We hire out exercise equipment to physiotherapy practices and to patients who recover at home.
We need a motorised trainer that moves the arms and legs of a person seated in an ordinary chair in front of it, 4,000 a year.

1. One crank for the feet and one for the hands, each driven on its own, in either direction, at up to 60 rpm.
2. It moves limp limbs. The share that the opposite limb does not balance is 3 kg at a foot pedal and 2 kg at a hand grip.
3. It carries 400 N down on a foot pedal and 150 N down on the hand grips, without tipping.
4. The pedals' circles are at most 210 mm across, for stiff joints.
5. The hand crank's axis can be set from 650 to 800 mm above the floor and, at any of these heights, 100 mm nearer or farther. Height changes many times a day, without tools; distance changes once per patient.
6. With the power off, the user can still turn both cranks.
7. One obvious control stops everything. Nothing restarts by itself after a power cut. If a limb cramps, its crank stops and backs off.
8. Feet and hands that cannot grip stay in place. Whatever wears there, our technicians change with hand tools. Our special pedals must screw in: 1/2 inch x 20, left-handed on the left.
9. It stands on no more than 850 x 700 mm of floor and weighs no more than 20 kg.
10. Indoor use, 230 V, CEE 7/7 socket, about 80 W in exercise. No lead between the two cranks may hang where it can catch a limb.
11. Works cost: 260 euros at most.
12. The maker builds fitness equipment from tube and plastic. Tooling has to pay back within two years, and assembly is by hand.

---

**What the limbs ask of the machine**

1. **Crank and torque.** I take a 95 mm crank, a 190 mm circle. The foot crank needs 3 kg × 9.81 × 0.095 m = 2.8 N m and the hand crank 1.9 N m. One drive of 3.4 N m serves both. The foot axis lies 225 mm above the floor, so a pedal turned on end at the bottom still clears the floor by about 65 mm.

**Getting the hand crank to the user**

2. **A tilting, telescoping arm.** A vertical mast needs two slides, and the one for height, moved many times a day, can jam when it is pushed off centre. An arm hinged 460 mm up sets the height on a hinge and needs a slide only for distance. It tilts from 19 to 58 degrees above level and reaches 395 to 495 mm, so the axis covers 589 to 880 mm.

3. **A locking gas spring holds the tilt.** With the arm low and drawn out, 150 N acts up to 563 mm from the hinge: 84 N m. A friction hinge would need 4.2 kN of friction at a 20 mm radius. The spring's lever about the hinge is 65 to 109 mm. The load puts at most about 830 N in it, and the weight of head and arm 130 to 190 N more. Locked, the spring, its pins and its lugs must hold 2.5 × 1,020 = 2,550 N, a margin usual for training equipment. A 1,500 N lock would be only 1.5 times the load, and the arm could sink under someone who leans on it, so I specify a spring that locks rigidly in compression and holds 2,600 N, eye and head included. At 2,550 N the M8 bolt in its eye bends with 7.1 N m, 270 MPa at the thread's root, where class 8.8 yields at 640. A lug's two 2.5 mm cheeks see 64 MPa at the bolt and about 100 at their foot; S235 yields at 235. I estimate that the tube's 1.5 mm wall under a lug gives way at 3.8 kN pressed in or 84 N m of tilt; 1.4 kN and 33 N m use about three quarters of that, still to be tested with the welds. Its 60 mm stroke also ends the tilt. Unlocked it pushes with 300 N, so the arm rises and the carer presses it down.

4. **Stem.** A 50 mm tube slides in an acetal liner in the 60 mm arm; drawn out, 98 mm stays in the arm. An M6 clamp screw holds it. A stop pin in the same slot keeps the head from turning or pulling out. 150 N on the middle of one grip, 155 mm off centre, twists the stem with about 22 N m, or 880 N at its 25 mm radius. If one pin took it all, the 1.5 mm slot edge would see 98 MPa.

**A base that does not twist or tip**

5. **One closed box tube, 130 x 35 x 2 mm.** A pedal load of 400 N stands 144 mm off centre, which twists the base with up to 58 N m. The closed section is about 500 times as stiff in twist as the same section slit open. It also hides the lead to the column. Two cross tubes bolt to rolled saddles at its ends. Ribbed plastic caps close the near one, whose sawn edges could cut a bare foot.

6. **Post.** It is a 60 x 1.5 mm tube that leans 17.5 degrees toward the user and is welded to both flat walls of the base. At the base, 150 N × 693 mm / 3,930 mm³ = 26 MPa. Beside its cable hole I estimate 90 MPa, still to be tested; S235 yields at 235.

7. **Tipping.** With the arm low and drawn out, a grip can stand 114 mm beyond the near cross tube: 150 N × 0.114 m = 17 N m. A 16 kg machine resists that if its centre of mass lies more than 110 mm behind that tube. The base tube, far tube, post and foot motor alone hold back 9.81 × (2.8 × 0.32 + 1.0 × 0.65 + 0.9 × 0.52 + 0.87 × 0.38) = 23 N m; the head takes off about 2. Sideways, the pedal load at 144 mm stays inside the support line, which is 197 mm out when the pedal is nearest the user.

**A drive that the user can push back**

8. **Two-start worm, 26 to 1.** The motor gives 0.19 N m at 1,600 rpm, so the crank gets 0.19 × 26 × 0.7 = 3.46 N m at 61.5 rpm, which I rate at 3.4. The 70 percent is an estimate to be tested. One belt stage with a 20 mm pulley would need a 520 mm partner. A self-locking worm would fail need 6; a 15-degree lead with polished flanks lets the crank drive the motor. There is no slip clutch. Against a motor at its current limit the crank gives way at about 17 N m, which is 420 N on the acetal teeth.

9. **One gear unit, used twice.** The cost limit decides this: one pair of die-cast halves, one worm and one wheel serve 8,000 units a year.

10. **Axle.** The 17 mm axle runs in two 6003 bearings, 38 mm apart. A pedal load of 400 N puts 400 × 163 / 38 = 1,720 N on the nearer one, against about 3,250 N static rating. At the crank's shoulder, 400 N × 83 mm = 33 N m gives about 130 MPa in the 12.7 mm square of C45. The spindle's 10.8 mm thread relief sees 400 N × 56 mm / 124 mm³ = 181 MPa. Normalised C45 yields at about 305, less than 2.5 times either, so both need a tempered steel such as 42CrMo4.

**Holding hands and feet**

11. **Pedals.** Foot pedals have a steel weight under the spindle, so they hang tread up, with the heel low. Their slotted straps button over studs. Hand grips are two screwed halves that trap the heads of two overlapping straps. All four cranks take the 1/2 inch x 20 thread.

**Power, stopping and leads**

12. **24 V drives.** The supply gives 8.8 A; both motors at their limit and the logic take 7.6 A. When the user pedals, the motors generate; above 27 V a chopper switches in an 18 ohm resistor, 27² / 18 = 40 W.

13. **Stop.** The STOP key sits in a normally closed loop. The key, a broken core or a power cut clears a latch in the motors' rail, and only a new start sets it. The key is red, since in grey it would pass for one more of the six. On the driver board the supply's plug has a 5.08 mm pitch and the motor's 3.96 mm, so neither enters the other's socket: swapped, the supply could feed the motor's bridge past the latch, and STOP would not cut it. Each motor's current and encoder show a cramp.

14. **Column lead.** It runs inside base, post, knuckle and arm. Its upper part is coiled in a guide tube, so it stretches with the stem. Two leads plug together in the post.

**Making it at 4,000 a year**

- Tubes: sawn and drilled in jigs; the base tube's ends and post opening and the stem's slot are milled. Channel, cheeks and stem plate: laser cut, which needs no press tools. The small strut lug, 8,000 a year, is stamped. The welded base, arm and stem are powder coated before anything is fitted.
- Knuckle halves: moulded in PA6-GF30, hollow for the lead, with draft along the tubes.
- Housings, grips and panels: moulded ABS, flame-retardant around the mains parts. Foot pedals, hub caps and wedge feet: PP. Straps: TPE. Keypad: grey silicone; the red STOP key is moulded on its own and glued to it.
- Gear cases: die-cast A380, with joint and bearing seats machined.
- Cranks: one C45 forging for left and right; only the thread differs.
- Axles, worms, hubs and spindles: turned. Worm wheels: turned from acetal rod and hobbed.
- Bought: motors with encoders, bearings, bushes, tube caps, gas spring, supply, resistor, switch, cord, connectors and fasteners.

**Order of assembly**

1. Bolt the cross tubes to the coated base; fit feet, tube caps, grommets, terminal block, resistor, supply and driver board.
2. Build each gear unit on the bench. The foot unit enters its cheeks through an open slot, with its axle fitted.
3. Build the arm with liner, stem and guide tube; join the knuckle, plug the leads together, bolt the arm into the post and pin the spring.
4. Close the foot housing. Fit the hand unit and close the head.
5. Fit the foot axle's cover discs, then cranks, nuts, caps and pedals.

Service: four screws open a grip to change a hand strap; a foot strap unbuttons; circlip pliers free the pedals for new bushes. The mains fuse is in the terminal block inside the foot housing.

**Against the brief**

1. Two separate drives, either direction: met, a bridge for each motor. 60 rpm: 61.5 at rated motor speed, not settled until its maker states the tolerance.
2. Limp limbs: met by calculation, 2.8 and 1.9 N m against 3.4; efficiency to be tested.
3. Tipping: met, 21 N m against 17. Loads: missed until axle and spindle are of the harder steel. The locked gas spring is good for 2.5 times its load by only 50 N, so head and arm must be weighed; the frame at the post's cable hole and under the spring's lugs, and the moulded knuckle and foot pedals, to be tested. With the crank level, 400 N on one pedal brings 38 N m against the 17 N m at which it gives way, so the crank turns until the pedal is low.
4. Pedal circle: met, 190 mm.
5. Hand crank: range met, 589 to 880 mm high, with at least 110 mm of distance at any height from 650 to 800. Distance needs a hex key, yet raising the arm from 650 also moves the crank 97 to 137 mm away from the user, and with the stem closed it ends at 795: the clamp screw must become a hand lever.
6. Turning with the power off: to be tested.
7. Stop and no restart: laid out in the latch, which no swapped plug can bypass; its circuit must still be drawn, and shown to clear in a power cut while pedalling feeds the boards. The STOP key is the largest and the only red one; whether it is obvious enough: to be tested. Backing off from a cramp: to be tested.
8. Strap changes and pedal thread: met. Whether the straps hold limp feet and hands: to be tested.
9. Floor: met, 735 x 630 mm; low or drawn out, the arm reaches beyond that toward the user. Mass: rated at 16 kg; my sum of the pieces is nearer 18 kg, so the first one must be weighed. Until then, under 20 isn't shown.
10. Mains and hidden lead: met. 80 W: to be measured; both motors at rated torque draw about 105 W.
11. Cost: not costed. The shared gear unit, shared crank forging and laser-cut sheet serve it.
12. Maker: hand assembly met; tooling payback not costed; both sums are due before release.

Trade-offs, two of them open:
- The near cross tube lies bare on the floor; only its ends are capped. It can slide, so it still needs rubber pads.
- The feet do not level.
- The housings have no vents. I estimate a 15 K rise inside, and thermal cut-outs guard a long stall; the head loses 46 − 22 = 24 W at rated torque, so the rise must be measured.

design.py (build123d, millimetres) builds the pieces and their assembly, and ends with product, the parts list, where each made piece names the folder of its shop programs. Its other words: bodies: what moves as one, the first standing still; joins: how the copies of a body hold; joints: a tree, each at 0 in the pose drawn; after: joints that move first; holds_by: the pair that keeps a setting, or hand, or load; stops: copies that meet at the end of a range; loops: pins that close a linkage; couples: gears, screws, belts and cables; cables: drawn only; order: each copy with the way it comes from, and how far; show: about six seconds of the product at work; in_place: wound, tied or threaded where it sits; carries: the load of its use; yearly: how many are made in a year; spec: the ratings, loads, sizes and flows of such a product; drives: what moves each axis; tools: tool points with their payload. Part 1 of 4:

FILE: design.py
"""Motorized arm and leg trainer: a foot crank on a steel base, and a hand crank on a tilting, telescoping arm."""

import functools
import math

from build123d import *


# ---------------------------------------------------------------- axes
FOOT_AXIS_Z = 225
HINGE_X, HINGE_Z = -150, 460
POST_LEAN = 17.5
ARM_RISE = 40  # above level, as set
TILT_DOWN, TILT_UP = 21, 18  # from that setting: the gas spring's 60 mm of stroke
REACH = 395  # hinge to hand crank, stem closed
STEM_TRAVEL = 100
CRANK_R = 95
FOOT_CRANK_SET, HAND_CRANK_SET = 48, 135  # left arms, from the user's direction upward
FOOT_PEDAL_SET = 32  # toe up
GRIP_SET = {"left": 36, "right": 12}  # straps, from plumb toward the user

# ---------------------------------------------------------------- base
TUBE_WALL, BASE_WALL = 1.5, 2
BASE_W, BASE_H, BASE_Z, BASE_CORNER = 130, 35, 30, 3
BASE_TOP = BASE_Z + BASE_H / 2
NEAR_D, NEAR_L, NEAR_X = 55, 340, 299
FAR_D, FAR_L, FAR_X, FAR_Z = 60, 480, -352, 35.2
NEAR_Z = NEAR_D / 2
TUBE_CAP_T, TUBE_CAP_IN, WEDGE_SCREW_HOLE = 4, 18, 3.2
SADDLE_T, SADDLE_L, SADDLE_WRAP = 3, 190, 110
BASE_BOLT_Y, M8_CLEAR, M6_CLEAR = 81, 9, 6.6
WEDGE_R, WEDGE_L, WEDGE_HALF, WEDGE_TOE, WEDGE_WALL, WEDGE_EDGE = 34, 110, 56, 12, 2.5, 3
WEDGE_CREST, WEDGE_SLOPE = 39, 36  # its end slopes to the floor
WEDGE_DISC_D, WEDGE_DISC_H, WEDGE_DISC_AT = 58, 3, 44
WEDGE_RIBS, WEDGE_RIB_W, WEDGE_GRIP, WEDGE_SEAT = 8, 3, 0.1, 16  # crush ribs
WEDGE_PAD_W, WEDGE_CLEAR, WEDGE_SINK, WEDGE_SCREW_IN = 12, 4.2, 8, 12  # a pad on the sole takes a countersunk screw
WEDGE_IN = 35  # how far the tube enters
FLOOR_PAD_D, FLOOR_PAD_T, FLOOR_PAD_HOLE, FLOOR_PAD_X, FLOOR_PAD_Z = 18, 1.5, 8, 42, 45  # two push-in rubber pads under each wedge
HARNESS_X, GROMMET_HOLE, GROMMET_D, GROMMET_BORE, GROMMET_LIP = -205, 20, 25, 15, 2  # they pass the leads' plugs
CHANNEL_T, CHANNEL_W, CHANNEL_H, CHANNEL_X = 3, 92, 18, (-143, 135)
CHANNEL_TOP = BASE_TOP + CHANNEL_T
SKIRT_SCREW_X, SKIRT_SCREW_Z = (-131, -14, 103), 57
BLOCK_X, BLOCK_Y, BLOCK_SCREWS, BLOCK_TIP_HOLE = -108, 0, (-17, 17), 5  # mains terminal block
BRAKE_AT, BRAKE_SCREWS = (-55, 0), ((-19.85, -10.7), (19.85, 10.7))  # brake resistor, 50 W pattern

# ---------------------------------------------------------------- column
COLUMN_D = 60
COLUMN_BORE = COLUMN_D - 2 * TUBE_WALL
POST_TOP, ARM_START, ARM_END = 35, 28, 276  # from the hinge
POST_L = (HINGE_Z - BASE_TOP) / math.cos(math.radians(POST_LEAN))
POST_FOOT_X = HINGE_X - POST_L * math.sin(math.radians(POST_LEAN))
POST_SUNK = BASE_H - BASE_WALL  # the post passes the base's top wall and stands on its floor, welded to both
POST_END = POST_L + POST_SUNK / math.cos(math.radians(POST_LEAN))
POST_SLOT, POST_WELD_HOLE, POST_GROMMET = (64, 60.4), 56, POST_L + 7
KNUCKLE_BOLT, KNUCKLE_PILOT, KNUCKLE_SCREW_HOLE = 57, 3.2, 4  # the screws thread the tube and pin the plug
PLUG_D, PLUG_END = 56.4, 74
COLLAR_H, TONGUE_W, TONGUE_WALL = 6, 26, 3.8
TONGUE_WINDOW = (-8, 23, 12)  # from, to and width of the cable's way
FORK_GAP, FORK_WALL, FORK_BORE = 26.9, 4, 52
FORK_LIP_BACK, FORK_LIP_FRONT = 14, 22
FORK_WINDOW_X, FORK_WINDOW_D = -9, 15
PIVOT_D, PIVOT_NUT_AF, PIVOT_HEAD_HOLE = 10, 16.3, 20.4
NUT_RIB_T, NUT_RIB_TOP = 3, 6  # two ribs hold the pivot's nut
SLEEVE_D, SLEEVE_BORE, SLEEVE_L, SLEEVE_PLAY = 13.9, 10.2, 26.75, 0.1
PIP_W, PIP_H, NOTCH_D, NOTCH_IN = 4.8, 5.5, 7.4, 2.6
LUG_T, LUG_GAP, LUG_W, LUG_PIN, LUG_HOLE = 2.5, 16.6, 22, 15.5, 8.3
POST_LUG, ARM_LUG = 132, 185  # from the hinge
STEM_D, STEM_START, STEM_END = 50, 78, 325
STEM_SLOT_W, CLAMP_AT = 6.4, 235
STOP_AT, STOP_PIN_D, STOP_PIN_L = 220, 6, 16  # a threaded pin in the stem's slot keeps the head from turning or pulling out
GUIDE_D, GUIDE_WALL, GUIDE_START, GUIDE_END = 45, 1.2, 44, 250  # a tube inside the stem carries the nuts of clamp and stop and houses the coiled lead
STEM_NUT_AF, STEM_NUT_H = 10, 5  # DIN 928 M6
TIE_AT, TIE_TURN, TIE_HOLE, TIE_W, TIE_T = 69, 11, 4.5, 3.6, 1.2  # the lead is tied to the guide tube's wall
LINER_L, LINER_FLANGE, LINER_PLAY, LINER_GAP, STEM_PLAY = 100, 3, 0.1, 4.4, 0.4  # two half shells, which lie against the tube's wall
PEG_D, PEG_HOLE, PEG_IN, PEG_TURN = 6.4, 7, 21, 50
BRACKET_T = 3
WEB_HALF, WEB_HOLE, WEB_HOLE_FLATS, WEB_HOLE_Y, CHEEK_HALF, CHEEK_PAST = 30, 14, 12.6, 13, 42, 16  # head bracket
AXLE_SLOT = 24
FOOT_CHEEK = [(-30, CHANNEL_TOP), (CHANNEL_X[1], CHANNEL_TOP), (CHANNEL_X[1], 154), (44, 178), (44, 238), (-44, 238), (-44, 214), (-30, 204)]
FOOT_SLOT_TURN, FOOT_WINDOW = 130, (72, 62)
EARTH_AT, M4_CLEAR = (-17, 72), 4.5

# ---------------------------------------------------------------- locking gas spring
STRUT_D, STRUT_ROD, STRUT_EYE, STRUT_EYE_T = 22, 10, 18, 16
STRUT_TUBE, STRUT_GUIDE, PISTON = (24, 157), 20, 10
CLEVIS_L, CLEVIS_W, CLEVIS_T, CLEVIS_GAP = 41, 24, 3, 22.2
LEVER_IN, LEVER_D, LEVER_L, LEVER_GRIP, LEVER_SWING = 21, 6, 125, (17, 50), 5
BUFFER = (21, 11)

# ---------------------------------------------------------------- gear unit, one for each crank
MODULE, STARTS, TEETH, LEAD_ANGLE = 1.5, 2, 52, 15
WHEEL_D = MODULE * TEETH / math.cos(math.radians(LEAD_ANGLE))
WORM_LEAD = round(STARTS * math.pi * MODULE / math.cos(math.radians(LEAD_ANGLE)), 2)
WORM_TIP, WORM_ROOT, WORM_NECK, WORM_GROOVE, WORM_CENTRES = 14.6, 7.8, 7.6, 1.2, 46.2
WORM_HALF, WORM_HUB, WORM_HUB_D, WORM_BORE, WORM_SCREW_AT = 12, (22, 39), 16, 13.5, 33
TAIL_D, TAIL_OD, TAIL_W, TAIL_INNER, TAIL_SEAT = 6, 19, 6, 10.2, (19.01, 6.05)  # 626-2RS, in an H7 groove: it carries the worm's end and takes its thrust both ways
TAIL_SHOULDER, TAIL_END, TAIL_MOUTH = -23, -32, 14.4
TAIL_CLIP_T, TAIL_GROOVE, TAIL_GROOVE_W = 0.7, 5.7, 0.8  # DIN 471
WHEEL_W, WHEEL_BACKLASH, WHEEL_GRIP, WHEEL_LEAD = 14, 0.15, 0.08, 0.8  # solid, and pressed on a knurl
WHEEL_HUB_D, WHEEL_HUB_FLANGE, WHEEL_HUB_NOSE, WHEEL_BORE, WHEEL_HUB_CHAMFER = 28, 31, (21.8, 1), 17.02, 0.5
WHEEL_CLIP_T, WHEEL_GROOVE, WHEEL_GROOVE_W = 1.5, 26.6, 1.6  # DIN 471
GREASE = "15 g of lithium grease with PTFE, NLGI 2, safe for acetal"
AXLE_D, AXLE_SHANK, AXLE_SHOULDER, AXLE_NECK, SQUARE, SQUARE_PLAY, SQUARE_L, AXLE_END = 17, 16.9, 61, 16, 12.7, 0.03, 11.5, 85
RELIEF_W, M8_RELIEF = 2.15, 6.2
KEY_B, KEY_L, KEY_SHAFT, KEY_HUB = 5, 16, 3, 2.3  # DIN 6885 A
BEARING_OD, BEARING_W, BEARING_Z, BEARING_INNER, BEARING_SEAT, BEARING_FLOAT = 35, 10, 14, 22.8, 35.01, 0.1  # 6003-2RS; its outer ring slides in an H7 seat
CLIP_T, CLIP_GROOVE_W, AXLE_GROOVE, SPINDLE_GROOVE = 1, 1.1, 16.2, 11.5  # DIN 471
CASE_WALL, CASE_ROOM_R, CASE_ROOM_H, CASE_HALF, CASE_BOSS_D, CASE_MOUTH = 2.5, 43, 10.5, 27, 43, 28
CASE_DRAFT, CASE_STOCK, SEAT_LEAD, LID_CLEAR, PILOT_SEAT = 2, 0.5, 0.6, 4.3, (22.04, 2.5)
DOWEL_SEATS = {1: 4.02, -1: 3.98}  # a slip fit in the lid, a press fit in the case
WORM_ROOM_R, WORM_ROOM_END = 9.5, -19.5
FLANGE_X, FLANGE_T, FLANGE_W, EAR, EAR_R = 44, 5, 28, 35, 6
MOUNT_R, MOUNT_BOSS = 32, 12
CASE_LUG_R, CASE_LUG_D, CASE_LUG_H, DOWEL_D, DOWEL_L = 50, 10, 6, 4, 10
CASE_SCREW_TURNS, CASE_DOWEL_TURNS, WORM_LUG = (225, 305), (160, 345), (-20, 63)
MOTOR_D, MOTOR_L, MOTOR_FLANGE, MOTOR_PILOT, MOTOR_SHAFT, MOTOR_SHAFT_L, MOTOR_FLAT = 58, 82, 4, 22, 8, 18, 3.5
ENCODER_D, ENCODER_L = 28, 7
HAND_UNIT_TURN, FOOT_UNIT_TURN = -42, 180

# ---------------------------------------------------------------- cranks and pedals
CRANK_MID, CRANK_FACE, CRANK_T, CRANK_W = 80, 88, 11, (22, 18)
CRANK_HUB_D, CRANK_EYE_D, CRANK_EYE_BACK, FORGE_DRAFT, FORGE_STOCK = 29, 25, 73, 4, 1
NUT_WELL_D, NUT_SEAT = 21, 75
PEDAL_THREAD, PEDAL_PITCH, PEDAL_THREAD_L, PEDAL_RELIEF = 12.7, 1.27, 15, 10.8  # 1/2 inch x 20, the bicycle pedal standard
CAP_D, CAP_H, CAP_SKIRT, CAP_WALL = 27, 6, 9, 1.1
CAP_BEAD, CAP_GROOVE, CAP_GROOVE_W, CAP_GROOVE_IN = 0.35, 0.5, 2, 6  # its bead, sloped both ways, snaps into a groove in the crank
CAP_SLITS, CAP_SLIT_W, CAP_NOTCH = 6, 1.5, (5, 2.4, 0.8)  # the skirt is slit, and a blade goes into a notch under the rim
DISC_D, DISC_FACE, DISC_T, DISC_HUB, DISC_BORE = 62, 58.5, 2.5, 21.5, 16.82
DISC_HUB_L, DISC_NOSE = 33.2, 2.2  # its hub is shut in between the circlip and the crank
COLLAR_D, COLLAR_L, COLLAR_AF, COLLAR_FLAT, JOURNAL_D, JOURNAL_END = 18, 14, 15, 10, 11.95, 88
BUSH_BORE, BUSH_OD, BUSH_L, BUSH_FLANGE, BUSH_T, BUSH_SPAN = 12, 14, 9, 20, 1, 82
PEDAL_PLAY = 0.3
PEDAL_Y = CRANK_FACE + COLLAR_L + PEDAL_PLAY + BUSH_T + BUSH_SPAN / 2
PEDAL_TOE, PEDAL_FRONT, PEDAL_HEEL, PEDAL_UP, PEDAL_DOWN, PEDAL_WALL = -49, -28, 64, 12, 11, 2.5
PEDAL_RIB_X, PEDAL_RIB_Y, PEDAL_RIB = (-22, 22, 42), (-14, 14), 1.8
PEDAL_HUB_D, PEDAL_BORE, LOBE_R, LOBE_Z, LOBE_T = 20, 13, 13, -29, 4
WEIGHT_L, WEIGHT_W, WEIGHT_H, WEIGHT_R, WEIGHT_X, WEIGHT_Z, WEIGHT_GRIP = 81, 12, 25, 4, 4, -24, 0.08
WEIGHT_PIN_D, WEIGHT_PIN_L, WEIGHT_PIN_Y = 3, 20, 35.4  # cross pins inside the lobes
STUD_X, STUD_L, STUD_D, STUD_LIP, LOOP_GAP, LOOP_BAR, LOOP_Z = 31, 8, 4.4, 1.5, 4.4, 3, 5
STRAP_T, STRAP_W, STRAP_TAIL_W, STRAP_LEG, STRAP_TAIL, STRAP_STUB, STRAP_LEAN = 2.8, 38, 25, 55, 57, 12, 12
STRAP_PAD_W, STRAP_PAD_T, STRAP_SLOT, STRAP_PITCH, STRAP_FLARE, STRAP_PAD_START = 28, 1.2, (14, 5.2), 19, (54, 70), 50
GRIP_W, GRIP_H, GRIP_WAIST, GRIP_CORNER, GRIP_WALL, GRIP_Y = 56, 32, 3.5, 9, 2.5, (-30, 52)
GRIP_SCREW_X, GRIP_SCREW_IN, GRIP_WELL = 16, 10.5, 6.2  # a well at each corner
GRIP_SEAT, GRIP_CLEAR, GRIP_PILOT, GRIP_PILOT_L, GRIP_SPIGOT = 4.2, 3.2, 2.2, 8, (5, 1.5)
GRIP_SEAM_IN, GRIP_SEAM, GRIP_NOTCH_X, GRIP_NOTCH = 4, (0.8, 0.4), -10, (2.4, 6)  # a seam round each end, and a notch over the outer strap
GRIP_RIB, GRIP_RIB_Y = 1.6, (-12, 3, 18)
GRIP_PIPS = [(0, y, 7) for y in (-14, 36)] + [(x, y, 4) for x in (-10, 10) for y in (-3, 11, 25)] + [(x, y, 3) for x in (-16, 16) for y in (-11, 33)]
PIP_RISE = 1.2
BAND_T, BAND_W, BAND_NARROW, BAND_STEP, BAND_BEND, BAND_LEG = 2.5, 40, 31, 5, 5, 33
BAND_HEAD, BAND_FORK, BAND_FORK_END = (3, 7.5), 21, 11  # a thick head lies behind the grip's end wall; the inner strap is forked round the nose
BAND_WRAP = {"outer": 150, "inner": 120}
TAPE_W, TAPE_T, HOOK_ARC, LOOP_ARC = 25, 1, (62, 178), (10, 148)  # hook-and-loop tape, long enough to close on a small hand

# ---------------------------------------------------------------- shells
SHELL_WALL, SHELL_LEAN, SHELL_RINGS = 3, 0.1, 10
LAP_IN, LAP_PLAY, LAP_W, LAP_H = 1.2, 0.25, 1, 1.8  # lapped seam
# each row steers the outline at the seam (x, z) and the outline of the flat side (x, z)
HEAD_HALF, HEAD_FULL = 48, 3
HEAD_ROWS = [
    (3, 122, 9, 100), (24, 116, 22, 97), (49, 103, 40, 86), (92, 75, 81, 60), (129, 45, 116, 32), (156, 17, 143, 9),
    (167, -12, 154, -13), (159, -41, 147, -36), (142, -65, 133, -55), (116, -79, 111, -66), (73, -84, 71, -71),
    (27, -88, 26, -74), (-19, -85, -16, -71), (-52, -69, -43, -57), (-77, -41, -65, -33), (-89, -4, -72, -3),
    (-85, 31, -68, 25), (-67, 58, -51, 45), (-43, 72, -30, 59), (-23, 84, -10, 72), (-13, 99, 0, 84), (-12, 113, 3, 94),
]
SWOOSH_H, SWOOSH_FADE = 5, 3.4  # raised teardrop round the hub, which sinks into the side toward the user
SWOOSH_ROWS = [(0, 56, 0, 40), (36, 42, 28, 31), (68, 20, 62, 14), (112, 6, 104, 5), (112, -6, 104, -5), (74, -20, 68, -14), (40, -39, 32, -28), (2, -55, 2, -39), (-38, -42, -27, -30), (-55, 0, -40, 0), (-39, 42, -28, 30)]
HUB_BOSS, HUB_HOLE = (36, 14, 59), 20  # its foot blends into the teardrop
SCOOP, SCOOP_DEPTH, SCOOP_SLOPE = [(-70, 71), (46, 71), (-44, 122)], 4.5, 42
NECK_D, NECK_END, NECK_LIP, NECK_PLAY = 60, 112, 2.5, 0.6
HEAD_SCREWS = [(6, 80), (70, 37), (146, -16), (26, -64), (-54, 23)]
HEAD_WELL, STAY_WELL, STAY_BACK, STAY_APART = 8.6, 9, 55, 22
FOOT_HALF, FOOT_FULL = 58, 2.3
FOOT_ROWS = [
    (-198, 20, -185, 30), (-201, 52, -186, 48), (-194, 78, -178, 60), (-175, 84, -152, 66), (-155, 85, -115, 68),
    (-138, 86, -65, 71), (-127, 91, -15, 80), (-130, 103, -28, 95), (-144, 127, -50, 122), (-157, 169, -68, 168),
    (-149, 211, -63, 207), (-127, 241, -46, 230), (-107, 252, -22, 243), (-100, 258, -5, 251), (-109, 264, -30, 259),
    (-121, 281, -62, 271), (-111, 303, -58, 282), (-81, 320, -46, 289), (-35, 329, -22, 290), (18, 321, 10, 282),
    (68, 296, 50, 263), (119, 254, 99, 225), (163, 208, 142, 186), (194, 173, 168, 159), (208, 143, 179, 139),
    (199, 114, 174, 118), (186, 99, 158, 103), (186, 90, 150, 88), (200, 84, 172, 72), (220, 78, 205, 62),
    (228, 52, 212, 48), (224, 20, 210, 30), (130, 15, 125, 28), (10, 15, 10, 28), (-110, 15, -105, 28),
]
SKIRT_EDGE = BASE_TOP + 1
DRUM_X, DRUM_Z, DRUM_R, DRUM_END_R, DRUM_HALF, DRUM_EDGE, DRUM_RING = (-192, 217), 50, 41, 39, 63, 4, 27
SEAM_W, SEAM_DEPTH = 1, 0.5
DRUM_CAP_T, DRUM_CAP_STEP = 6, 0.8  # the drum's end stands like a cap on it
FLASH_NOSE, FLASH_END, FLASH_R, FLASH_H, FLASH_FADE = (102, 120), (210, 123), (11, 19), 0.9, 0.6  # raised tongue on the side, which widens toward the user and sinks into the rim
FOOT_SCREWS = [(-86, 308), (18, 284), (-133, 219), (68, 203), (170, 172), (164, 94)]
FOOT_WELL, BOSS_WALL, BOSS_FLOOR, BOSS_CLEAR, BOSS_PILOT, PILOT_BOSS, PILOT_L, BOSS_DRAFT = 7.2, 1.7, 3, 3.9, 2.8, 7.4, 15, 0.5
DISC_PLAY = 1
SWITCH_AT, SWITCH_TURN, SWITCH_CUT, PAD_T = (205, 150), 12, (19.4, 22), 2.5  # the 19.2 x 22 cut-out, 0.2 longer in a thick panel
RELIEF_AT, RELIEF_TURN, RELIEF_NECK, RELIEF_FLANGE, CORD_D = (-135, 100), 160, 8.6, 13, 6.8  # its neck is square, so the cord can't twist
PANEL_AT, PANEL_TURN, PANEL_SIZE = (89, 71), -36, (104, 62, 18)
BADGE_AT, BADGE_TURN, BADGE_SIZE = (97, 266), -39, (120, 46, 22)
PANEL_T, PANEL_DEPTH, PANEL_TAB, PANEL_PLAY = 2.5, 11, (5, 2), 0.2
PANEL_RIB_X, PANEL_RIB_T, PANEL_RIB_DEPTH, PANEL_LEDGE = (-30, -10, 10, 30), 1.8, 24, 2.4  # ribs in the shells reach under the panel's skirt
WINDOW_X, WINDOW_SIZE, LENS_T, LENS_LAP = -20, (34, 44), 2, 2.5
KEYS = [(15, y, 10) for y in (-15, 0, 15)] + [(31, y, 10) for y in (-16, 16)] + [(31, 0, 16)]  # place and diameter; the large one is STOP
KEYPAD_AT, KEYPAD_SIZE, KEYPAD_WEB, KEY_SWITCH_H = (24.5, 0), (33, 46), 1, 5
KEY_RISE, KEY_GAP = 1.5, 0.4  # above the panel, and over the switch

# ---------------------------------------------------------------- electrics
BOARD_T, BOARD_CORNER = 1.6, 3
DISPLAY_SIZE, DISPLAY_DOWN, DISPLAY_HOLES = (98, 56), 12.5, [(5, -23), (5, 23), (-44.5, 0), (44.5, 0)]
DRIVER_AT, DRIVER_SIZE, DRIVER_HOLES, SPACER_L = (56, 108), (100, 66), (90, 56), 5
# sockets on the boards: the middle of the mouth, and the way it faces
DISPLAY_PLUGS = {"column": (-48, 13, 180), "motor": (48, -8, 0), "encoder": (46, 12, 0)}
DRIVER_PLUGS = {"supply": (49, 14, 0), "motor": (-49, 17, 180), "brake": (-49, 5, 180), "column": (-49, -12, 180), "encoder": (-6, 32, 90)}
PLUG_HEIGHT, PLUG_PITCH, PLUG_PEG_D, PLUG_PEG_IN = 3.8, 3.96, 3, 4.6
SUPPLY_PLUG_PITCH = 5.08  # so that it can't be swapped with the motor's
SUPPLY_AT, SUPPLY_SIZE, SUPPLY_HOLES, SUPPLY_STEP, SUPPLY_PITCH = (71, 108), (159, 97, 30), (117, 77), 17, 9.5  # its terminals stand clear of the cheeks
BLOCK_SIZE = (22, 42, 22)
CORE_D, ENCODER_CABLE, HARNESS_D, CONNECTOR_AT = 2, 3, 7, 110
BRAKE_PLUG_PITCH, BRAKE_CORE_D = 2.5, 1.8  # JST XA, and the 0.5 mm2 cores that its contacts take

LOW = (Align.CENTER, Align.CENTER, Align.MIN)
HIGH = (Align.CENTER, Align.CENTER, Align.MAX)


def sin(degrees):
    return math.sin(math.radians(degrees))


def cos(degrees):
    return math.cos(math.radians(degrees))


def tan(degrees):
    return math.tan(math.radians(degrees))


def polar(radius, degrees):
    return radius * cos(degrees), radius * sin(degrees)


def turned(*profile):
    """A body of revolution about Z through points (radius, z)."""
    with BuildPart() as body:
        with BuildSketch(Plane.XZ):
            Polygon(*profile, align=None)
        revolve(axis=Axis.Z)
    return body.part


def post(d, start, end, draft):
    """A round boss or core along Z, d across at start, which narrows by its draft toward end."""
    return turned((0, start), (d / 2, start), (d / 2 - abs(end - start) * tan(draft), end), (0, end))


# ================================================================ steel frame


def base_cut(x, z, d, way):
    """Where the saw crosses the base's axis at one end, and its bevel: both flat walls just reach the saddle."""
    inner = BASE_H / 2 - BASE_WALL
    low, high = (x - way * (math.sqrt((d / 2 + SADDLE_T) ** 2 - (BASE_Z + h - z) ** 2) + 0.2) for h in (-inner, inner))
    return round((low + high) / 2, 1), round(math.degrees(math.atan((high - low) / (2 * inner))), 1)


BASE_ENDS = [(FAR_X, FAR_Z, FAR_D, -1), (NEAR_X, NEAR_Z, NEAR_D, 1)]


BLOCK_HOLES = [(BLOCK_X, BLOCK_Y + y) for y in BLOCK_SCREWS]
BRAKE_HOLES = [(BRAKE_AT[0] + x, BRAKE_AT[1] + y) for x, y in BRAKE_SCREWS]
BASE_HOLES = [(HARNESS_X, 0, GROMMET_HOLE)] + [(*at, BLOCK_TIP_HOLE) for at in BLOCK_HOLES + BRAKE_HOLES]
POST_SLOT_X, POST_WELD_X = (round(POST_FOOT_X - down * tan(POST_LEAN), 1) for down in (BASE_WALL / 2, POST_SUNK))


def make_base_tube():
    with BuildPart() as base:
        with BuildSketch(Plane.YZ):
            RectangleRounded(BASE_W, BASE_H, BASE_CORNER)
            RectangleRounded(BASE_W - 2 * BASE_WALL, BASE_H - 2 * BASE_WALL, BASE_CORNER - BASE_WALL, mode=Mode.SUBTRACT)
        extrude(amount=-FAR_X, both=True)
        for x, z, d, way in BASE_ENDS:
            end, bevel = base_cut(x, z, d, way)
            split(bisect_by=Plane((end, 0, 0), z_dir=(-way * cos(bevel), 0, way * sin(bevel))))
            with Locations((x, 0, z - BASE_Z)):  # coped to the saddle
                Cylinder(d / 2 + SADDLE_T, 2 * BASE_W, rotation=(90, 0, 0), mode=Mode.SUBTRACT)
        with BuildSketch():
            for x, y, d in BASE_HOLES:
                with Locations((x, y)):
                    Circle(d / 2)
            with Locations((POST_SLOT_X, 0)):
                SlotOverall(*POST_SLOT)
        extrude(amount=BASE_H, mode=Mode.SUBTRACT)
        with Locations((POST_WELD_X, 0)):  # the post's foot is welded through it, and the lead is passed through both grommets from here
            Cylinder(POST_WELD_HOLE / 2, BASE_H, align=HIGH, mode=Mode.SUBTRACT)
    return base.part


def saddle(d):
    """Rolled plate under a cross tube; the tube's axis is X and the plate lies below it."""
    with BuildPart() as plate:
        with BuildSketch(Plane.YZ):
            Circle(d / 2 + SADDLE_T)
            Circle(d / 2, mode=Mode.SUBTRACT)
            Polygon((0, 0), polar(2 * d, 270 - SADDLE_WRAP / 2), polar(2 * d, 270 + SADDLE_WRAP / 2), align=None, mode=Mode.INTERSECT)
        extrude(amount=SADDLE_L / 2, both=True)
        with GridLocations(2 * BASE_BOLT_Y, 0, 2, 1):
            Cylinder(M8_CLEAR / 2, d, align=HIGH, mode=Mode.SUBTRACT)
    return plate.part


def make_near_saddle():
    return saddle(NEAR_D)


def make_far_saddle():
    return saddle(FAR_D)


def tube(d, start, end, wall=TUBE_WALL):
    with BuildPart() as pipe:
        with BuildSketch(Plane.XY.offset(start)):
            Circle(d / 2)
            Circle(d / 2 - wall, mode=Mode.SUBTRACT)
        extrude(amount=end - start)
    return pipe.part


# holes in the wall of a tube or plug: (place along it, direction round it, diameter)
BASE_BOLT_HOLES = [(z, turn, M8_CLEAR) for z in (-BASE_BOLT_Y, BASE_BOLT_Y) for turn in (0, 180)]
NEAR_HOLES, FAR_HOLES = BASE_BOLT_HOLES, BASE_BOLT_HOLES + [(way * (FAR_L / 2 - WEDGE_SCREW_IN), 270, WEDGE_SCREW_HOLE) for way in (-1, 1)]


def knuckle_holes(z, screw):
    return [(z, turn, M6_CLEAR) for turn in (90, 270)] + [(z, turn, screw) for turn in (0, 180)]


POST_HOLES = knuckle_holes(-KNUCKLE_BOLT, KNUCKLE_PILOT) + [(-POST_GROMMET, 0, GROMMET_HOLE)]
ARM_HOLES = knuckle_holes(KNUCKLE_BOLT, KNUCKLE_PILOT) + [(ARM_START + NOTCH_IN, 270, NOTCH_D), (CLAMP_AT, 0, STEM_SLOT_W), (STOP_AT, 0, STEM_SLOT_W)] + [(ARM_END - PEG_IN, PEG_TURN + k, PEG_HOLE) for k in (0, 180)]


def drilled(blank, holes):
    with BuildPart() as piece:
        add(blank)
        for z, turn, d in holes:
            with Locations(Plane((0, 0, z), z_dir=(*polar(1, turn), 0))):
                Cylinder(d / 2, COLUMN_D, align=LOW, mode=Mode.SUBTRACT)
    return piece.part


def make_near_tube():
    return drilled(tube(NEAR_D, -NEAR_L / 2, NEAR_L / 2), NEAR_HOLES)


def make_far_tube():
    return drilled(tube(FAR_D, -FAR_L / 2, FAR_L / 2), FAR_HOLES)


def make_post():
    with BuildPart() as column:
        add(drilled(tube(COLUMN_D, -POST_END - COLUMN_D, -POST_TOP), POST_HOLES))
        split(bisect_by=Plane((0, 0, -POST_END), z_dir=(-sin(POST_LEAN), 0, cos(POST_LEAN))))
    return column.part


def make_arm():
    return drilled(tube(COLUMN_D, ARM_START, ARM_END), ARM_HOLES)


STEM_SLOT = (STOP_AT - STEM_TRAVEL - STOP_PIN_D / 2, CLAMP_AT + 3)  # its ends meet the stop pin and the clamp screw


def make_stem():
    with BuildPart() as stem:
        add(tube(STEM_D, STEM_START, STEM_END))
        with BuildSketch(Plane.YZ):
            with Locations((0, sum(STEM_SLOT) / 2)):
                SlotOverall(STEM_SLOT[1] - STEM_SLOT[0], STEM_SLOT_W, rotation=90)
        extrude(amount=STEM_D, mode=Mode.SUBTRACT)
    return stem.part


STEM_OFF = (LINER_PLAY + STEM_PLAY) / 2  # the clamp screw draws liner, stem and guide tube to its side
GUIDE_OFF = STEM_OFF + (STEM_D - GUIDE_D) / 2 - TUBE_WALL
GUIDE_HOLES = knuckle_holes(KNUCKLE_BOLT, M4_CLEAR) + [(z, 0, M6_CLEAR) for z in (STOP_AT, CLAMP_AT)] + [(TIE_AT, 180 + way * TIE_TURN, TIE_HOLE) for way in (-1, 1)]


def make_guide_tube():
    """About the arm's axis; the knuckle's cross bolt holds its lower end."""
    return drilled(Pos(GUIDE_OFF, 0) * tube(GUIDE_D, GUIDE_START, GUIDE_END, GUIDE_WALL), GUIDE_HOLES)


def folded(cheek, gap, t, bend):
    """A U of sheet on Z = 0, whose two legs have the cheek's outline (x, z)."""
    box = cheek.bounding_box()
    with BuildPart() as u:
        with BuildSketch(Plane.YZ):
            RectangleRounded(gap + 2 * t, 2 * box.max.Y, bend + t, align=(Align.CENTER, Align.MIN))
            with Locations((0, t)):
                RectangleRounded(gap, 3 * box.max.Y, bend, align=(Align.CENTER, Align.MIN), mode=Mode.SUBTRACT)
        extrude(amount=box.size.X, both=True)
        with BuildSketch(Plane.XZ):
            add(cheek)
        extrude(amount=gap, both=True, mode=Mode.INTERSECT)
    return u.part


def lug_cheek():
    with BuildSketch() as cheek:
        Rectangle(LUG_W, LUG_PIN, align=(Align.CENTER, Align.MIN))
        with Locations((0, LUG_PIN)):
            Circle(LUG_W / 2)
            Circle(LUG_HOLE / 2, mode=Mode.SUBTRACT)
    return cheek.sketch


def make_strut_lug():
    return folded(lug_cheek(), LUG_GAP, LUG_T, LUG_T)


def channel_cheek():
    with BuildSketch() as cheek:
        with Locations((CHANNEL_X[0], 0)):
            Rectangle(CHANNEL_X[1] - CHANNEL_X[0], CHANNEL_H, align=Align.MIN)
        fillet(cheek.vertices().group_by(Axis.Y)[-1], 4)
    return cheek.sketch


def make_floor_channel():
    with BuildPart() as channel:
        add(folded(channel_cheek(), CHANNEL_W - 2 * CHANNEL_T, CHANNEL_T, CHANNEL_T))
        with Locations(*BLOCK_HOLES, *BRAKE_HOLES):
            Cylinder(1.5, CHANNEL_T, align=LOW, mode=Mode.SUBTRACT)  # M3
        with Locations(*[(x, 0, SKIRT_SCREW_Z - BASE_TOP) for x in SKIRT_SCREW_X]):
            Cylinder(1.5, CHANNEL_W, rotation=(90, 0, 0), mode=Mode.SUBTRACT)  # M3
    return channel.part


def corners(centre, size):
    return [(centre[0] + i * size[0] / 2, centre[1] + j * size[1] / 2) for i in (-1, 1) for j in (-1, 1)]


FOOT_CHEEK_TAPS = corners(DRIVER_AT, DRIVER_HOLES)


def foot_cheek():
    with BuildSketch() as cheek:
        Polygon(*FOOT_CHEEK, align=None)
        with Locations(Location((0, FOOT_AXIS_Z), FOOT_SLOT_TURN)):
            SlotCenterPoint((CHEEK_HALF, 0), (0, 0), AXLE_SLOT, mode=Mode.SUBTRACT)
        fillet(cheek.vertices().filter_by(lambda v: v.Y > CHANNEL_TOP + 1 and math.dist((v.X, v.Y), (0, FOOT_AXIS_Z)) > AXLE_SLOT / 2 + 1), 3)
        with Locations((-MOUNT_R, FOOT_AXIS_Z), (MOUNT_R, FOOT_AXIS_Z)):
            Circle(M6_CLEAR / 2, mode=Mode.SUBTRACT)
        with Locations(*corners(SUPPLY_AT, SUPPLY_HOLES)):
            Circle(1.7, mode=Mode.SUBTRACT)
        with Locations(EARTH_AT):
            Circle(M4_CLEAR / 2, mode=Mode.SUBTRACT)
        with Locations(DRIVER_AT):
            RectangleRounded(*FOOT_WINDOW, 10, mode=Mode.SUBTRACT)
    return cheek.sketch


def make_foot_cheek():
    with BuildPart() as cheek:
        extrude(foot_cheek(), amount=BRACKET_T, dir=(0, 0, 1))
        with Locations(*FOOT_CHEEK_TAPS):
            Cylinder(1.5, BRACKET_T, align=LOW, mode=Mode.SUBTRACT)  # M3
    return cheek.part


HUB_OVER_WEB = REACH - STEM_END
HEAD_STAYS = [(x, HUB_OVER_WEB - STAY_BACK) for x in (-STAY_APART, STAY_APART)]


def head_cheek():
    flare, turn = HUB_OVER_WEB - STAY_BACK + 6, HAND_UNIT_TURN + 90 - ARM_RISE
    with BuildSketch() as cheek:
        side = [(WEB_HALF, 0), (WEB_HALF, flare), (CHEEK_HALF, HUB_OVER_WEB - CHEEK_PAST), (CHEEK_HALF, HUB_OVER_WEB + CHEEK_PAST)]
        Polygon(*side, *[(-x, y) for x, y in reversed(side)], align=None)
        with Locations((0, HUB_OVER_WEB)):
            SlotCenterPoint((0, CHEEK_HALF), (0, 0), AXLE_SLOT, mode=Mode.SUBTRACT)
        fillet(cheek.vertices().group_by(Axis.Y)[-1], 5)
        with Locations((0, HUB_OVER_WEB)):
            with PolarLocations(MOUNT_R, 2, turn):
                Circle(M6_CLEAR / 2, mode=Mode.SUBTRACT)
    return cheek.sketch


def make_head_cheek():
    with BuildPart() as cheek:
        extrude(head_cheek(), amount=BRACKET_T, dir=(0, 0, 1))
        with Locations(*HEAD_STAYS):
            Cylinder(1.5, BRACKET_T, align=LOW, mode=Mode.SUBTRACT)  # M3
    return cheek.part


def make_stem_plate():
    with BuildPart() as plate:
        Box(2 * WEB_HALF, 2 * CASE_HALF, BRACKET_T, align=LOW)
        with BuildSketch():  # two flats keep the strain relief from turning
            with Locations((0, WEB_HOLE_Y)):
                Circle(WEB_HOLE / 2)
                Rectangle(WEB_HOLE, WEB_HOLE_FLATS, mode=Mode.INTERSECT)
        extrude(amount=BRACKET_T, mode=Mode.SUBTRACT)
    return plate.part


def wedge_outline(inset):
    """The wedge foot seen along its tube: an arch over the tube, and a sole."""
    r, half, sole = WEDGE_R - inset, WEDGE_HALF - inset, inset - WEDGE_R
    toe = (half, WEDGE_TOE - WEDGE_R - inset / 4)
    touch = polar(r, math.degrees(math.atan2(toe[1], toe[0]) + math.acos(r / math.hypot(*toe))))
    with BuildSketch() as outline:
        with BuildLine():
            Polyline((-touch[0], touch[1]), (-half, toe[1]), (-half, sole), (half, sole), toe, touch)
            ThreePointArc(touch, (0, r), (-touch[0], touch[1]))
        make_face()
        fillet(outline.vertices().filter_by(lambda v: v.Y < 0), 4 - inset / 2)
    return outline.sketch


WEDGE_SCREW_Z = WEDGE_IN - WEDGE_SCREW_IN
WEDGE_SOLE = round(WEDGE_R - WEDGE_SCREW_Z * tan(0.5), 2)  # below the tube's axis, at the screw
FLOOR_PADS = [Pos(x, -WEDGE_R, 0) * Rot(-90.5, 0, 0) * Pos(0, -FLOOR_PAD_Z) for x in (-FLOOR_PAD_X, FLOOR_PAD_X)]  # on the drafted sole; Z into the wedge


@functools.cache
def wedge_bodies():
    """Outside and hollow of the wedge foot; its mouth lies on Z = 0."""
    slope = Plane((0, WEDGE_R, WEDGE_CREST), x_dir=(1, 0, 0), z_dir=(0, cos(WEDGE_SLOPE), sin(WEDGE_SLOPE)))
    disc = slope * Pos(0, -WEDGE_DISC_AT) * post(WEDGE_DISC_D, 0, WEDGE_DISC_H, 60)
    with BuildPart() as whole:
        extrude(wedge_outline(0), amount=WEDGE_L, dir=(0, 0, 1), taper=0.5)
        split(bisect_by=slope, keep=Keep.BOTTOM)
        fillet(whole.faces().filter_by(slope)[0].edges(), WEDGE_EDGE)
        add(disc)
    grip, stop, floor = (FAR_D - WEDGE_GRIP) / 2, WEDGE_IN, WEDGE_L - WEDGE_WALL
    with BuildPart() as rib:  # it leads the tube in, grips it and ends in a stop
        with BuildSketch(Plane.XZ):
            Polygon((grip + 1.5, 0), (grip + 0.8, 4), (grip, stop - WEDGE_SEAT), (grip, stop), (grip - 4, stop), (grip - 4.7, floor), (FAR_D, floor), (FAR_D, 0), align=None)
        extrude(amount=WEDGE_RIB_W, both=True)
        add(slab(WEDGE_RIB_W, floor, 0, 0.5), mode=Mode.INTERSECT)
    with BuildPart() as seat:
        with BuildSketch(Plane.YZ):
            Polygon((-FAR_D, 0), (-FAR_D, floor), *[(-grip - (stop - z) * tan(0.5), z) for z in (floor, 0)], align=None)
        extrude(amount=WEDGE_PAD_W, both=True)
        add(slab(WEDGE_PAD_W, floor, 0, 0.5).rotate(Axis.Z, 90), mode=Mode.INTERSECT)
    with BuildPart() as room:
        extrude(wedge_outline(WEDGE_WALL), amount=floor, dir=(0, 0, 1), taper=0.5)
        split(bisect_by=slope.offset(-WEDGE_WALL), keep=Keep.BOTTOM)
        add(Pos(-WEDGE_WALL * slope.z_dir) * disc)
        with PolarLocations(0, WEDGE_RIBS):
            add(rib.part, mode=Mode.SUBTRACT)
        add(seat.part, mode=Mode.SUBTRACT)
    return whole.part, room.part


def make_wedge_foot():
    whole, room = wedge_bodies()
    with BuildPart() as foot:
        add(whole)
        add(room, mode=Mode.SUBTRACT)
        with Locations(Location((0, -WEDGE_SOLE, WEDGE_SCREW_Z), (90, 0, 0))):
            CounterSinkHole(WEDGE_CLEAR / 2, WEDGE_SINK / 2, 2 * WEDGE_WALL, 90)
        with Locations(*FLOOR_PADS):
            Cylinder(FLOOR_PAD_HOLE / 2, 3 * WEDGE_WALL, mode=Mode.SUBTRACT)
    return foot.part


# ================================================================ knuckle and liner


def bullet(r, length, draft, way):
    """A ball of radius r about the origin on a shank that runs toward way and widens by its draft."""
    with BuildPart() as body:
        with BuildSketch(Plane.XZ):
            with BuildLine():
                ThreePointArc((0, -way * r), (r * sin(45), -way * r * cos(45)), (r, 0))
                Polyline((r, 0), (r + length * tan(draft), way * length), (0, way * length), (0, -way * r))
            make_face()
        revolve(axis=Axis.Z)
    return body.part


def slab(width, start, end, draft):
    """All between two planes across Y, width apart at start, which close in by their draft toward end."""
    far = width / 2 - abs(end - start) * tan(draft)
    with BuildPart() as body:
        with BuildSketch(Plane.YZ):
            Polygon((-width / 2, start), (width / 2, start), (far, end), (-far, end), align=None)
        extrude(amount=COLUMN_D, both=True)
    return body.part


@functools.cache
def tongue_bodies():
    """Outside and hollow of the knuckle's lower half, about the pivot."""
    r, top = COLUMN_D / 2, COLLAR_H - POST_TOP
    with BuildPart() as whole:
        add(bullet(r - 0.5, POST_TOP, 0.5, -1))
        add(slab(TONGUE_W + 0.5, -POST_TOP, r, 0.5), mode=Mode.INTERSECT)
        add(turned((0, -PLUG_END), (PLUG_D / 2 - 1, -PLUG_END), (PLUG_D / 2 - 0.35, 1.5 - PLUG_END), (PLUG_D / 2, -POST_TOP), (r, -POST_TOP), (r - 0.1, top - 1), (r - 1, top), (0, top)))
    with BuildPart() as room:
        add(bullet(r - 0.5 - TONGUE_WALL - 0.6, POST_TOP, 0.5, -1))
        add(slab(TONGUE_W + 0.5 - 2 * TONGUE_WALL, -POST_TOP, r, 0.5), mode=Mode.INTERSECT)
        add(post(FORK_BORE - 0.4, -PLUG_END, top - 3.5, 0.5))
    with BuildPart() as window:
        with BuildSketch(Plane.XY.offset(r)):
            with Locations(((TONGUE_WINDOW[0] + TONGUE_WINDOW[1]) / 2, 0)):
                RectangleRounded(TONGUE_WINDOW[1] - TONGUE_WINDOW[0], TONGUE_WINDOW[2], 3)
        extrude(amount=-r + 8, taper=1)
    return whole.part, room.part, window.part


TONGUE_HOLES = knuckle_holes(-KNUCKLE_BOLT, KNUCKLE_SCREW_HOLE) + [(0, turn, SLEEVE_D + SLEEVE_PLAY) for turn in (90, 270)]


def make_knuckle_tongue():
    whole, room, window = tongue_bodies()
    with BuildPart() as tongue:
        add(whole)
        add([room, window], mode=Mode.SUBTRACT)
    return drilled(tongue.part, TONGUE_HOLES)

@functools.cache
def fork_bodies():
    """Outside, slot, hollow, cable window and the two bolt pockets of the knuckle's upper half, about the pivot."""
    r, seat = COLUMN_D / 2, FORK_GAP / 2 + FORK_WALL
    with BuildPart() as slot:
        add(bullet(r + 0.2, r, -0.5, -1))
        with BuildSketch(Plane.XZ):
            Polygon((-2 * r, -2 * r), (2 * r, -2 * r), (2 * r, FORK_LIP_FRONT), (0, FORK_LIP_FRONT), (0, FORK_LIP_BACK), (-2 * r, FORK_LIP_BACK), align=None)
        extrude(amount=r, both=True)
        add(slab(FORK_GAP + 4 * r * tan(0.5), -2 * r, 2 * r, 0.5), mode=Mode.INTERSECT)
    with BuildPart() as whole:
        add(bullet(r - 0.25, ARM_START, 0.5, 1))
        add(turned((0, ARM_START), (PLUG_D / 2, ARM_START), (PLUG_D / 2 - 0.42, PLUG_END - 1.5), (PLUG_D / 2 - 0.9, PLUG_END), (0, PLUG_END)))
        with BuildSketch(Plane.XZ.offset(PLUG_D / 2 - 1)):  # pip for the arm's notch
            with Locations((0, ARM_START)):
                SlotOverall(2 * PIP_H, PIP_W, rotation=90)
        extrude(amount=r - PLUG_D / 2 + 0.7)
    with BuildPart() as bridge:
        add(bullet(r + 3.7, 2 * r, 0.5, -1))
        with BuildSketch(Plane.XZ):
            Polygon((0, 0), (r, 0), (r, FORK_LIP_FRONT + 3.5), (0, FORK_LIP_FRONT + 3.5), align=None)
        extrude(amount=r, both=True)
        add(slab(2 * seat + 4 * r * tan(0.5), -2 * r, 2 * r, 0.5), mode=Mode.INTERSECT)
    with BuildPart() as room:
        add(bullet(FORK_BORE / 2 - PLUG_END * tan(0.5), PLUG_END, 0.5, 1))
        add(bridge.part, mode=Mode.SUBTRACT)
        with BuildSketch(Plane.XY.offset(NUT_RIB_TOP)):
            with Locations(*[(way * (PIVOT_NUT_AF + NUT_RIB_T - 0.4) / 2, 1 - seat) for way in (-1, 1)]):
                Rectangle(NUT_RIB_T, r - seat, align=(Align.CENTER, Align.MAX))
        extrude(amount=-r - NUT_RIB_TOP, taper=-0.5, mode=Mode.SUBTRACT)
    with BuildPart() as window:
        with Locations((FORK_WINDOW_X, 0)):
            add(post(FORK_WINDOW_D, FORK_LIP_FRONT, r + 6, 1))
    with BuildPart() as nut_pocket:
        with BuildSketch(Plane.XZ.offset(seat)):
            RegularPolygon(PIVOT_NUT_AF / 2, 6, major_radius=False, rotation=90)
        extrude(amount=r, taper=-1)
    with BuildPart() as head_pocket:
        with Locations(Rot(-90, 0, 0)):
            add(post(PIVOT_HEAD_HOLE, seat, seat + r, -1))
    return whole.part, slot.part, room.part, window.part, nut_pocket.part, head_pocket.part


FORK_HOLES = knuckle_holes(KNUCKLE_BOLT, KNUCKLE_SCREW_HOLE) + [(0, turn, SLEEVE_BORE) for turn in (90, 270)]


def make_knuckle_fork():
    whole, *hollows = fork_bodies()
    with BuildPart() as fork:
        add(whole)
        add(hollows, mode=Mode.SUBTRACT)
    return drilled(fork.part, FORK_HOLES)


def make_pivot_sleeve():
    half, r, bore = SLEEVE_L / 2, SLEEVE_D / 2, SLEEVE_BORE / 2
    return turned((bore, -half), (r - 0.4, -half), (r, 0.4 - half), (r, half - 0.4), (r - 0.4, half), (bore, half))


LINER_HOLES = [(z - ARM_END, -PEG_TURN, M6_CLEAR) for z in (CLAMP_AT, STOP_AT)]


def liner_bore():
    bore = (STEM_D + STEM_PLAY) / 2
    return turned((0, -LINER_L), (bore, -LINER_L), (bore, LINER_FLANGE - 1), (bore + 0.8, LINER_FLANGE), (0, LINER_FLANGE))


def liner_blank():
    r = (COLUMN_BORE - LINER_PLAY) / 2
    with BuildPart() as liner:
        add(turned((0, -LINER_L), (r - 0.6, -LINER_L), (r, 1.5 - LINER_L), (r, 0), (COLUMN_D / 2, 0), (COLUMN_D / 2 - 0.1, LINER_FLANGE - 0.6), (COLUMN_D / 2 - 0.7, LINER_FLANGE), (0, LINER_FLANGE)))
        add(liner_bore(), mode=Mode.SUBTRACT)
        split(bisect_by=Plane.YZ.offset(LINER_GAP / 2))
        for z, way in ((LINER_FLANGE, -1), (-LINER_L, 1)):  # draft on both ends
            split(bisect_by=Plane((0, 0, z), z_dir=(-sin(0.5), 0, way * cos(0.5))))
        with Locations(Location((0, 0, -PEG_IN), (0, 90, 0))):
            add(post(PEG_D, r - 1, COLUMN_D / 2 - 0.2, 2))
    return liner.part


def make_stem_liner():
    return drilled(liner_blank(), LINER_HOLES)


# ================================================================ shells: X toward the user, Y up, Z out from the seam


def steered(points, k):
    """Place and direction at k on the closed cubic curve that the points steer."""
    i, t = math.floor(k), k % 1
    near = [Vector(*points[(i + j) % len(points)]) for j in (-1, 0, 1, 2)]
    place = ((1 - t) ** 3, 3 * t**3 - 6 * t * t + 4, -3 * t**3 + 3 * t * t + 3 * t + 1, t**3)
    way = (-((1 - t) ** 2), 3 * t * t - 4 * t, -3 * t * t + 2 * t + 1, t * t)
    return sum((p * (w / 6) for p, w in zip(near, place)), Vector()), sum((p * (w / 2) for p, w in zip(near, way)), Vector())


def ring(points):
    """A closed curve through the points, in two edges."""
    n = len(points)
    ways = [(points[(k + 1) % n] - points[k - 1]) * (2 / 3) - (points[(k + 2) % n] - points[k - 2]) / 12 for k in (0, n // 2)]
    halves = ((points[: n // 2 + 1], ways, 1), (points[n // 2 :] + points[:1], ways[::-1], 2))
    return Wire([Edge.make_spline(run, [way / pace for way in ends], parameters=[k * pace for k in range(len(run))], scale=False) for run, ends, pace in halves])


def skin(rows, half, full, wall=0):
    """A half shell's body, lofted from the seam's outline over a rounded rim to the flat side; with a wall, the room in it."""
    seam, flat = [row[:2] for row in rows], [row[2:] for row in rows]
    turns = [86 * (k / 300) ** 1.5 for k in range(301)]
    rim = [((1 - SHELL_LEAN) * (1 - cos(t) ** (2 / full)) + SHELL_LEAN * sin(t) ** (2 / full), sin(t) ** (2 / full)) for t in turns]
    rim = [(inward / rim[-1][0], out / rim[-1][1]) for inward, out in rim]
    run = [0]
    for a, b in zip(rim, rim[1:]):
        run.append(run[-1] + math.dist(a, b))
    steps = 2 if wall else 1
    ends = [(steered(seam, k / steps), steered(flat, k / steps)) for k in range(len(rows) * steps)]
    sections = []
    for level in range(SHELL_RINGS + 1):
        i = min(range(len(rim)), key=lambda i: abs(run[i] - run[-1] * level / SHELL_RINGS))
        (inward, out), a, b = rim[i], rim[max(i - 1, 0)], rim[min(i + 1, len(rim) - 1)]
        points = []
        for (p, dp), (q, dq) in ends:
            normal = ((q - p) * (b[0] - a[0]) + Vector(0, 0, half * (b[1] - a[1]))).cross(dp + (dq - dp) * inward).normalized()
            point = p + (q - p) * inward + Vector(0, 0, half * out) - normal * wall
            points.append(Vector(point.X, point.Y, {0: -wall / 6, SHELL_RINGS: half - wall}.get(level, point.Z)))
        sections.append(ring(points))
    return Solid.make_loft(sections)


def lap(rows, outer, inner, height):
    """A band along the seam, between two distances inside its outline."""
    seam = [steered([row[:2] for row in rows], k / 2) for k in range(2 * len(rows))]
    edges = [ring([p + way.cross(Vector(0, 0, 1)).normalized() * inset for p, way in seam]) for inset in (outer, inner)]
    return Solid.extrude(Face(edges[0], [edges[1]]), (0, 0, height))


def panel_plane(at, turn):
    """A top panel's face: X down the slope toward the user, Z out of the shell."""
    return Plane((*at, 0), x_dir=(*polar(1, turn), 0), z_dir=(*polar(1, turn + 90), 0))


def panel_window(at, turn, size):
    with BuildPart() as window:
        with BuildSketch(panel_plane(at, turn)):
            RectangleRounded(size[0] + 2 * PANEL_PLAY, size[1] + 2 * PANEL_PLAY, size[2] + PANEL_PLAY)
        extrude(amount=PANEL_DEPTH, both=True)
    return window.part


def panel_ribs(at, turn, size, half):
    """Slotted ribs, which take the panel's tab and carry its skirt."""
    edge, ledge = size[1] / 2 + PANEL_PLAY + 0.3, size[1] / 2 - PANEL_LEDGE
    with BuildPart() as ribs:
        with BuildSketch(Plane(Location((*at, ledge), turn))):
            with Locations(*[(x, 3) for x in PANEL_RIB_X]):
                Rectangle(PANEL_RIB_T, PANEL_RIB_DEPTH + 3, align=(Align.CENTER, Align.MAX))
        extrude(amount=half - ledge, taper=-0.5)
        with Locations(Location((*at, 0), turn)):
            with Locations((0, -PANEL_DEPTH - PANEL_PLAY / 2)):
                Box(size[0], 2 * PANEL_DEPTH, edge, align=(Align.CENTER, Align.MIN, Align.MIN), mode=Mode.SUBTRACT)
                Box(size[0], PANEL_TAB[1] + PANEL_PLAY, size[1] / 2 + PANEL_TAB[0] + PANEL_PLAY, align=(Align.CENTER, Align.MIN, Align.MIN), mode=Mode.SUBTRACT)
    return ribs.part


def screw_boss(well, half, floor):
    return post(well + 2 * BOSS_WALL, floor, half + 6, -BOSS_DRAFT)


def screw_well(well, half, floor, hole, through, lean=0.05):
    wide = well / 2 + (half + 6 - floor) * tan(BOSS_DRAFT)
    return turned((0, through - 0.5), (hole / 2, through - 0.5), (hole / 2 + lean, floor), (well / 2, floor), (wide, half + 6), (0, half + 6))


def seam_screws(places, well, half, left):
    """Bosses and wells of the screws across the seam: the left shell takes their heads, the right one their threads."""
    with BuildPart() as bosses:
        with Locations(*places):
            add(screw_boss(well, half, 0 if left else PILOT_L - BOSS_FLOOR))
            if not left:
                add(post(PILOT_BOSS, 0, PILOT_L, -BOSS_DRAFT))
    with BuildPart() as wells:
        with Locations(*places):
            add(screw_well(well, half, BOSS_FLOOR if left else PILOT_L, BOSS_CLEAR if left else BOSS_PILOT, 0))
    return bosses.part, wells.part


def swoosh():
    top = Plane((0, 0, HEAD_HALF + SWOOSH_H), x_dir=(cos(SWOOSH_FADE), 0, -sin(SWOOSH_FADE)), z_dir=(sin(SWOOSH_FADE), 0, cos(SWOOSH_FADE)))
    planes = ((Plane.XY.offset(HEAD_HALF - 2), 0), (top, 2))
    return Solid.make_loft([plane * ring([steered([row[i : i + 2] for row in SWOOSH_ROWS], k)[0] for k in range(len(SWOOSH_ROWS))]) for plane, i in planes], ruled=True)


def hub_boss():
    foot, crown, top = HUB_BOSS
    low, high = Vector(foot, HEAD_HALF + 2), Vector(crown + 2, top - 1)
    with BuildPart() as boss:
        with BuildSketch(Plane.XZ):
            with BuildLine():
                RadiusArc(low, high, foot)
                Polyline(high, (crown, top), (0, top), (0, HEAD_HALF), (foot, HEAD_HALF), low)
            make_face()
        revolve(axis=Axis.Z)
    return boss.part


def scoop(wall):
    """The three-cornered hollow under the head's hood; with a wall, its back inside the shell."""
    with BuildPart() as hollow:
        with BuildSketch(Plane.XY.offset(HEAD_HALF - SCOOP_DEPTH - wall)) as floor:
            Polygon(*SCOOP, align=None)
            fillet(floor.vertices(), 2)
            if wall:
                offset(amount=wall * tan((90 - SCOOP_SLOPE) / 2))
        extrude(amount=SCOOP_DEPTH + wall + 0.5, taper=-SCOOP_SLOPE)
    return hollow.part


STAY_AT = [tuple(Vector(-STAY_BACK, side * STAY_APART).rotate(Axis.Z, ARM_RISE))[:2] for side in (-1, 1)]


@functools.cache
def head_skins():
    neck = Plane((0, 0, 0), z_dir=(*polar(1, ARM_RISE + 180), 0), x_dir=(0, 0, 1))
    r, inside = NECK_D / 2, HUB_OVER_WEB - 4
    boss = hub_boss()
    with BuildPart() as collar:
        with Locations(neck):
            add(turned((0, inside), (r, inside), (r, NECK_END - 2), (r - 0.6, NECK_END - 0.6), (r - 2, NECK_END), (0, NECK_END)))
        split(bisect_by=Plane.XY)
    with BuildPart() as throat:
        with Locations(neck):
            add(turned((0, inside - 10), (r - SHELL_WALL, inside - 10), (r - SHELL_WALL, NECK_END - NECK_LIP), (STEM_D / 2 + NECK_PLAY, NECK_END - NECK_LIP), (STEM_D / 2 + NECK_PLAY, NECK_END + 3), (0, NECK_END + 3)))
    with BuildPart() as whole:
        add(skin(HEAD_ROWS, HEAD_HALF, HEAD_FULL))
        add(swoosh())
        add(boss)
        add(collar.part)
        add(scoop(0), mode=Mode.SUBTRACT)
    with BuildPart() as room:
        add(skin(HEAD_ROWS, HEAD_HALF, HEAD_FULL, SHELL_WALL))
        with Locations((0, 0, -SHELL_WALL)):
            add(swoosh())
            add(boss)
        add(throat.part)
        add(scoop(SHELL_WALL), mode=Mode.SUBTRACT)
        add(panel_ribs(PANEL_AT, PANEL_TURN, PANEL_SIZE, HEAD_HALF), mode=Mode.SUBTRACT)
    return whole.part, room.part, [panel_window(PANEL_AT, PANEL_TURN, PANEL_SIZE)], [throat.part]


def head_bodies(left):
    """Outer body, room, wells from outside, openings at the seam, and the seam's tongue (left) or rebate (right)."""
    whole, hollow, openings, gaps = head_skins()
    bosses, wells = seam_screws(HEAD_SCREWS, HEAD_WELL, HEAD_HALF, left)
    seat = CASE_HALF + BRACKET_T
    with BuildPart() as room:
        add(hollow)
        add(bosses, mode=Mode.SUBTRACT)
        with Locations(*STAY_AT):
            add(screw_boss(STAY_WELL, HEAD_HALF, seat), mode=Mode.SUBTRACT)
    with BuildPart() as sunk:
        add(wells)
        with Locations(*STAY_AT):
            add(screw_well(STAY_WELL, HEAD_HALF, seat + BOSS_FLOOR, BOSS_CLEAR, seat))
        add(post(HUB_HOLE, HUB_BOSS[2] - SHELL_WALL - 0.5, HUB_BOSS[2] + 1, -2))
    return whole, room.part, sunk.part, openings, seam_lap(HEAD_ROWS, left, openings + gaps)


def seam_lap(rows, left, gaps):
    with BuildPart() as band:
        add(lap(rows, LAP_IN + LAP_PLAY, LAP_IN + LAP_PLAY + LAP_W, -LAP_H) if left else lap(rows, LAP_IN, SHELL_WALL + 1.5, LAP_H + LAP_PLAY))
        add(gaps, mode=Mode.SUBTRACT)
    return band.part


def drum(wall):
    """A round corner boss of the foot housing; with a wall, the room in it."""
    r, end_r, half = DRUM_R - wall, DRUM_END_R - wall, DRUM_HALF - wall
    with BuildPart() as body:
        with BuildSketch(Plane.XZ) as section:
            cap = [] if wall else [(end_r + DRUM_CAP_STEP + 0.2, half - DRUM_CAP_T - 0.4), (end_r + 0.2, half - DRUM_CAP_T)]
            Polygon((0, -wall), (r, -wall), *cap, (end_r, half), (DRUM_RING + 1.5, half), (DRUM_RING, half + 0.8), (0, half + 1.5), align=None)
            fillet(section.vertices().filter_by(lambda v: abs(v.X - end_r) < 0.01), DRUM_EDGE - wall)
        revolve(axis=Axis.Z)
        if not wall:
            with BuildSketch(Plane.YZ):  # seam along its crown
                Polygon((r - SEAM_DEPTH, 0), (r + 1, 0), (r + 1, half - DRUM_CAP_T + 1), (end_r + DRUM_CAP_STEP + 0.2 - SEAM_DEPTH, half - DRUM_CAP_T + 1), align=None)
            extrude(amount=SEAM_W / 2, both=True, mode=Mode.SUBTRACT)
    return body.part
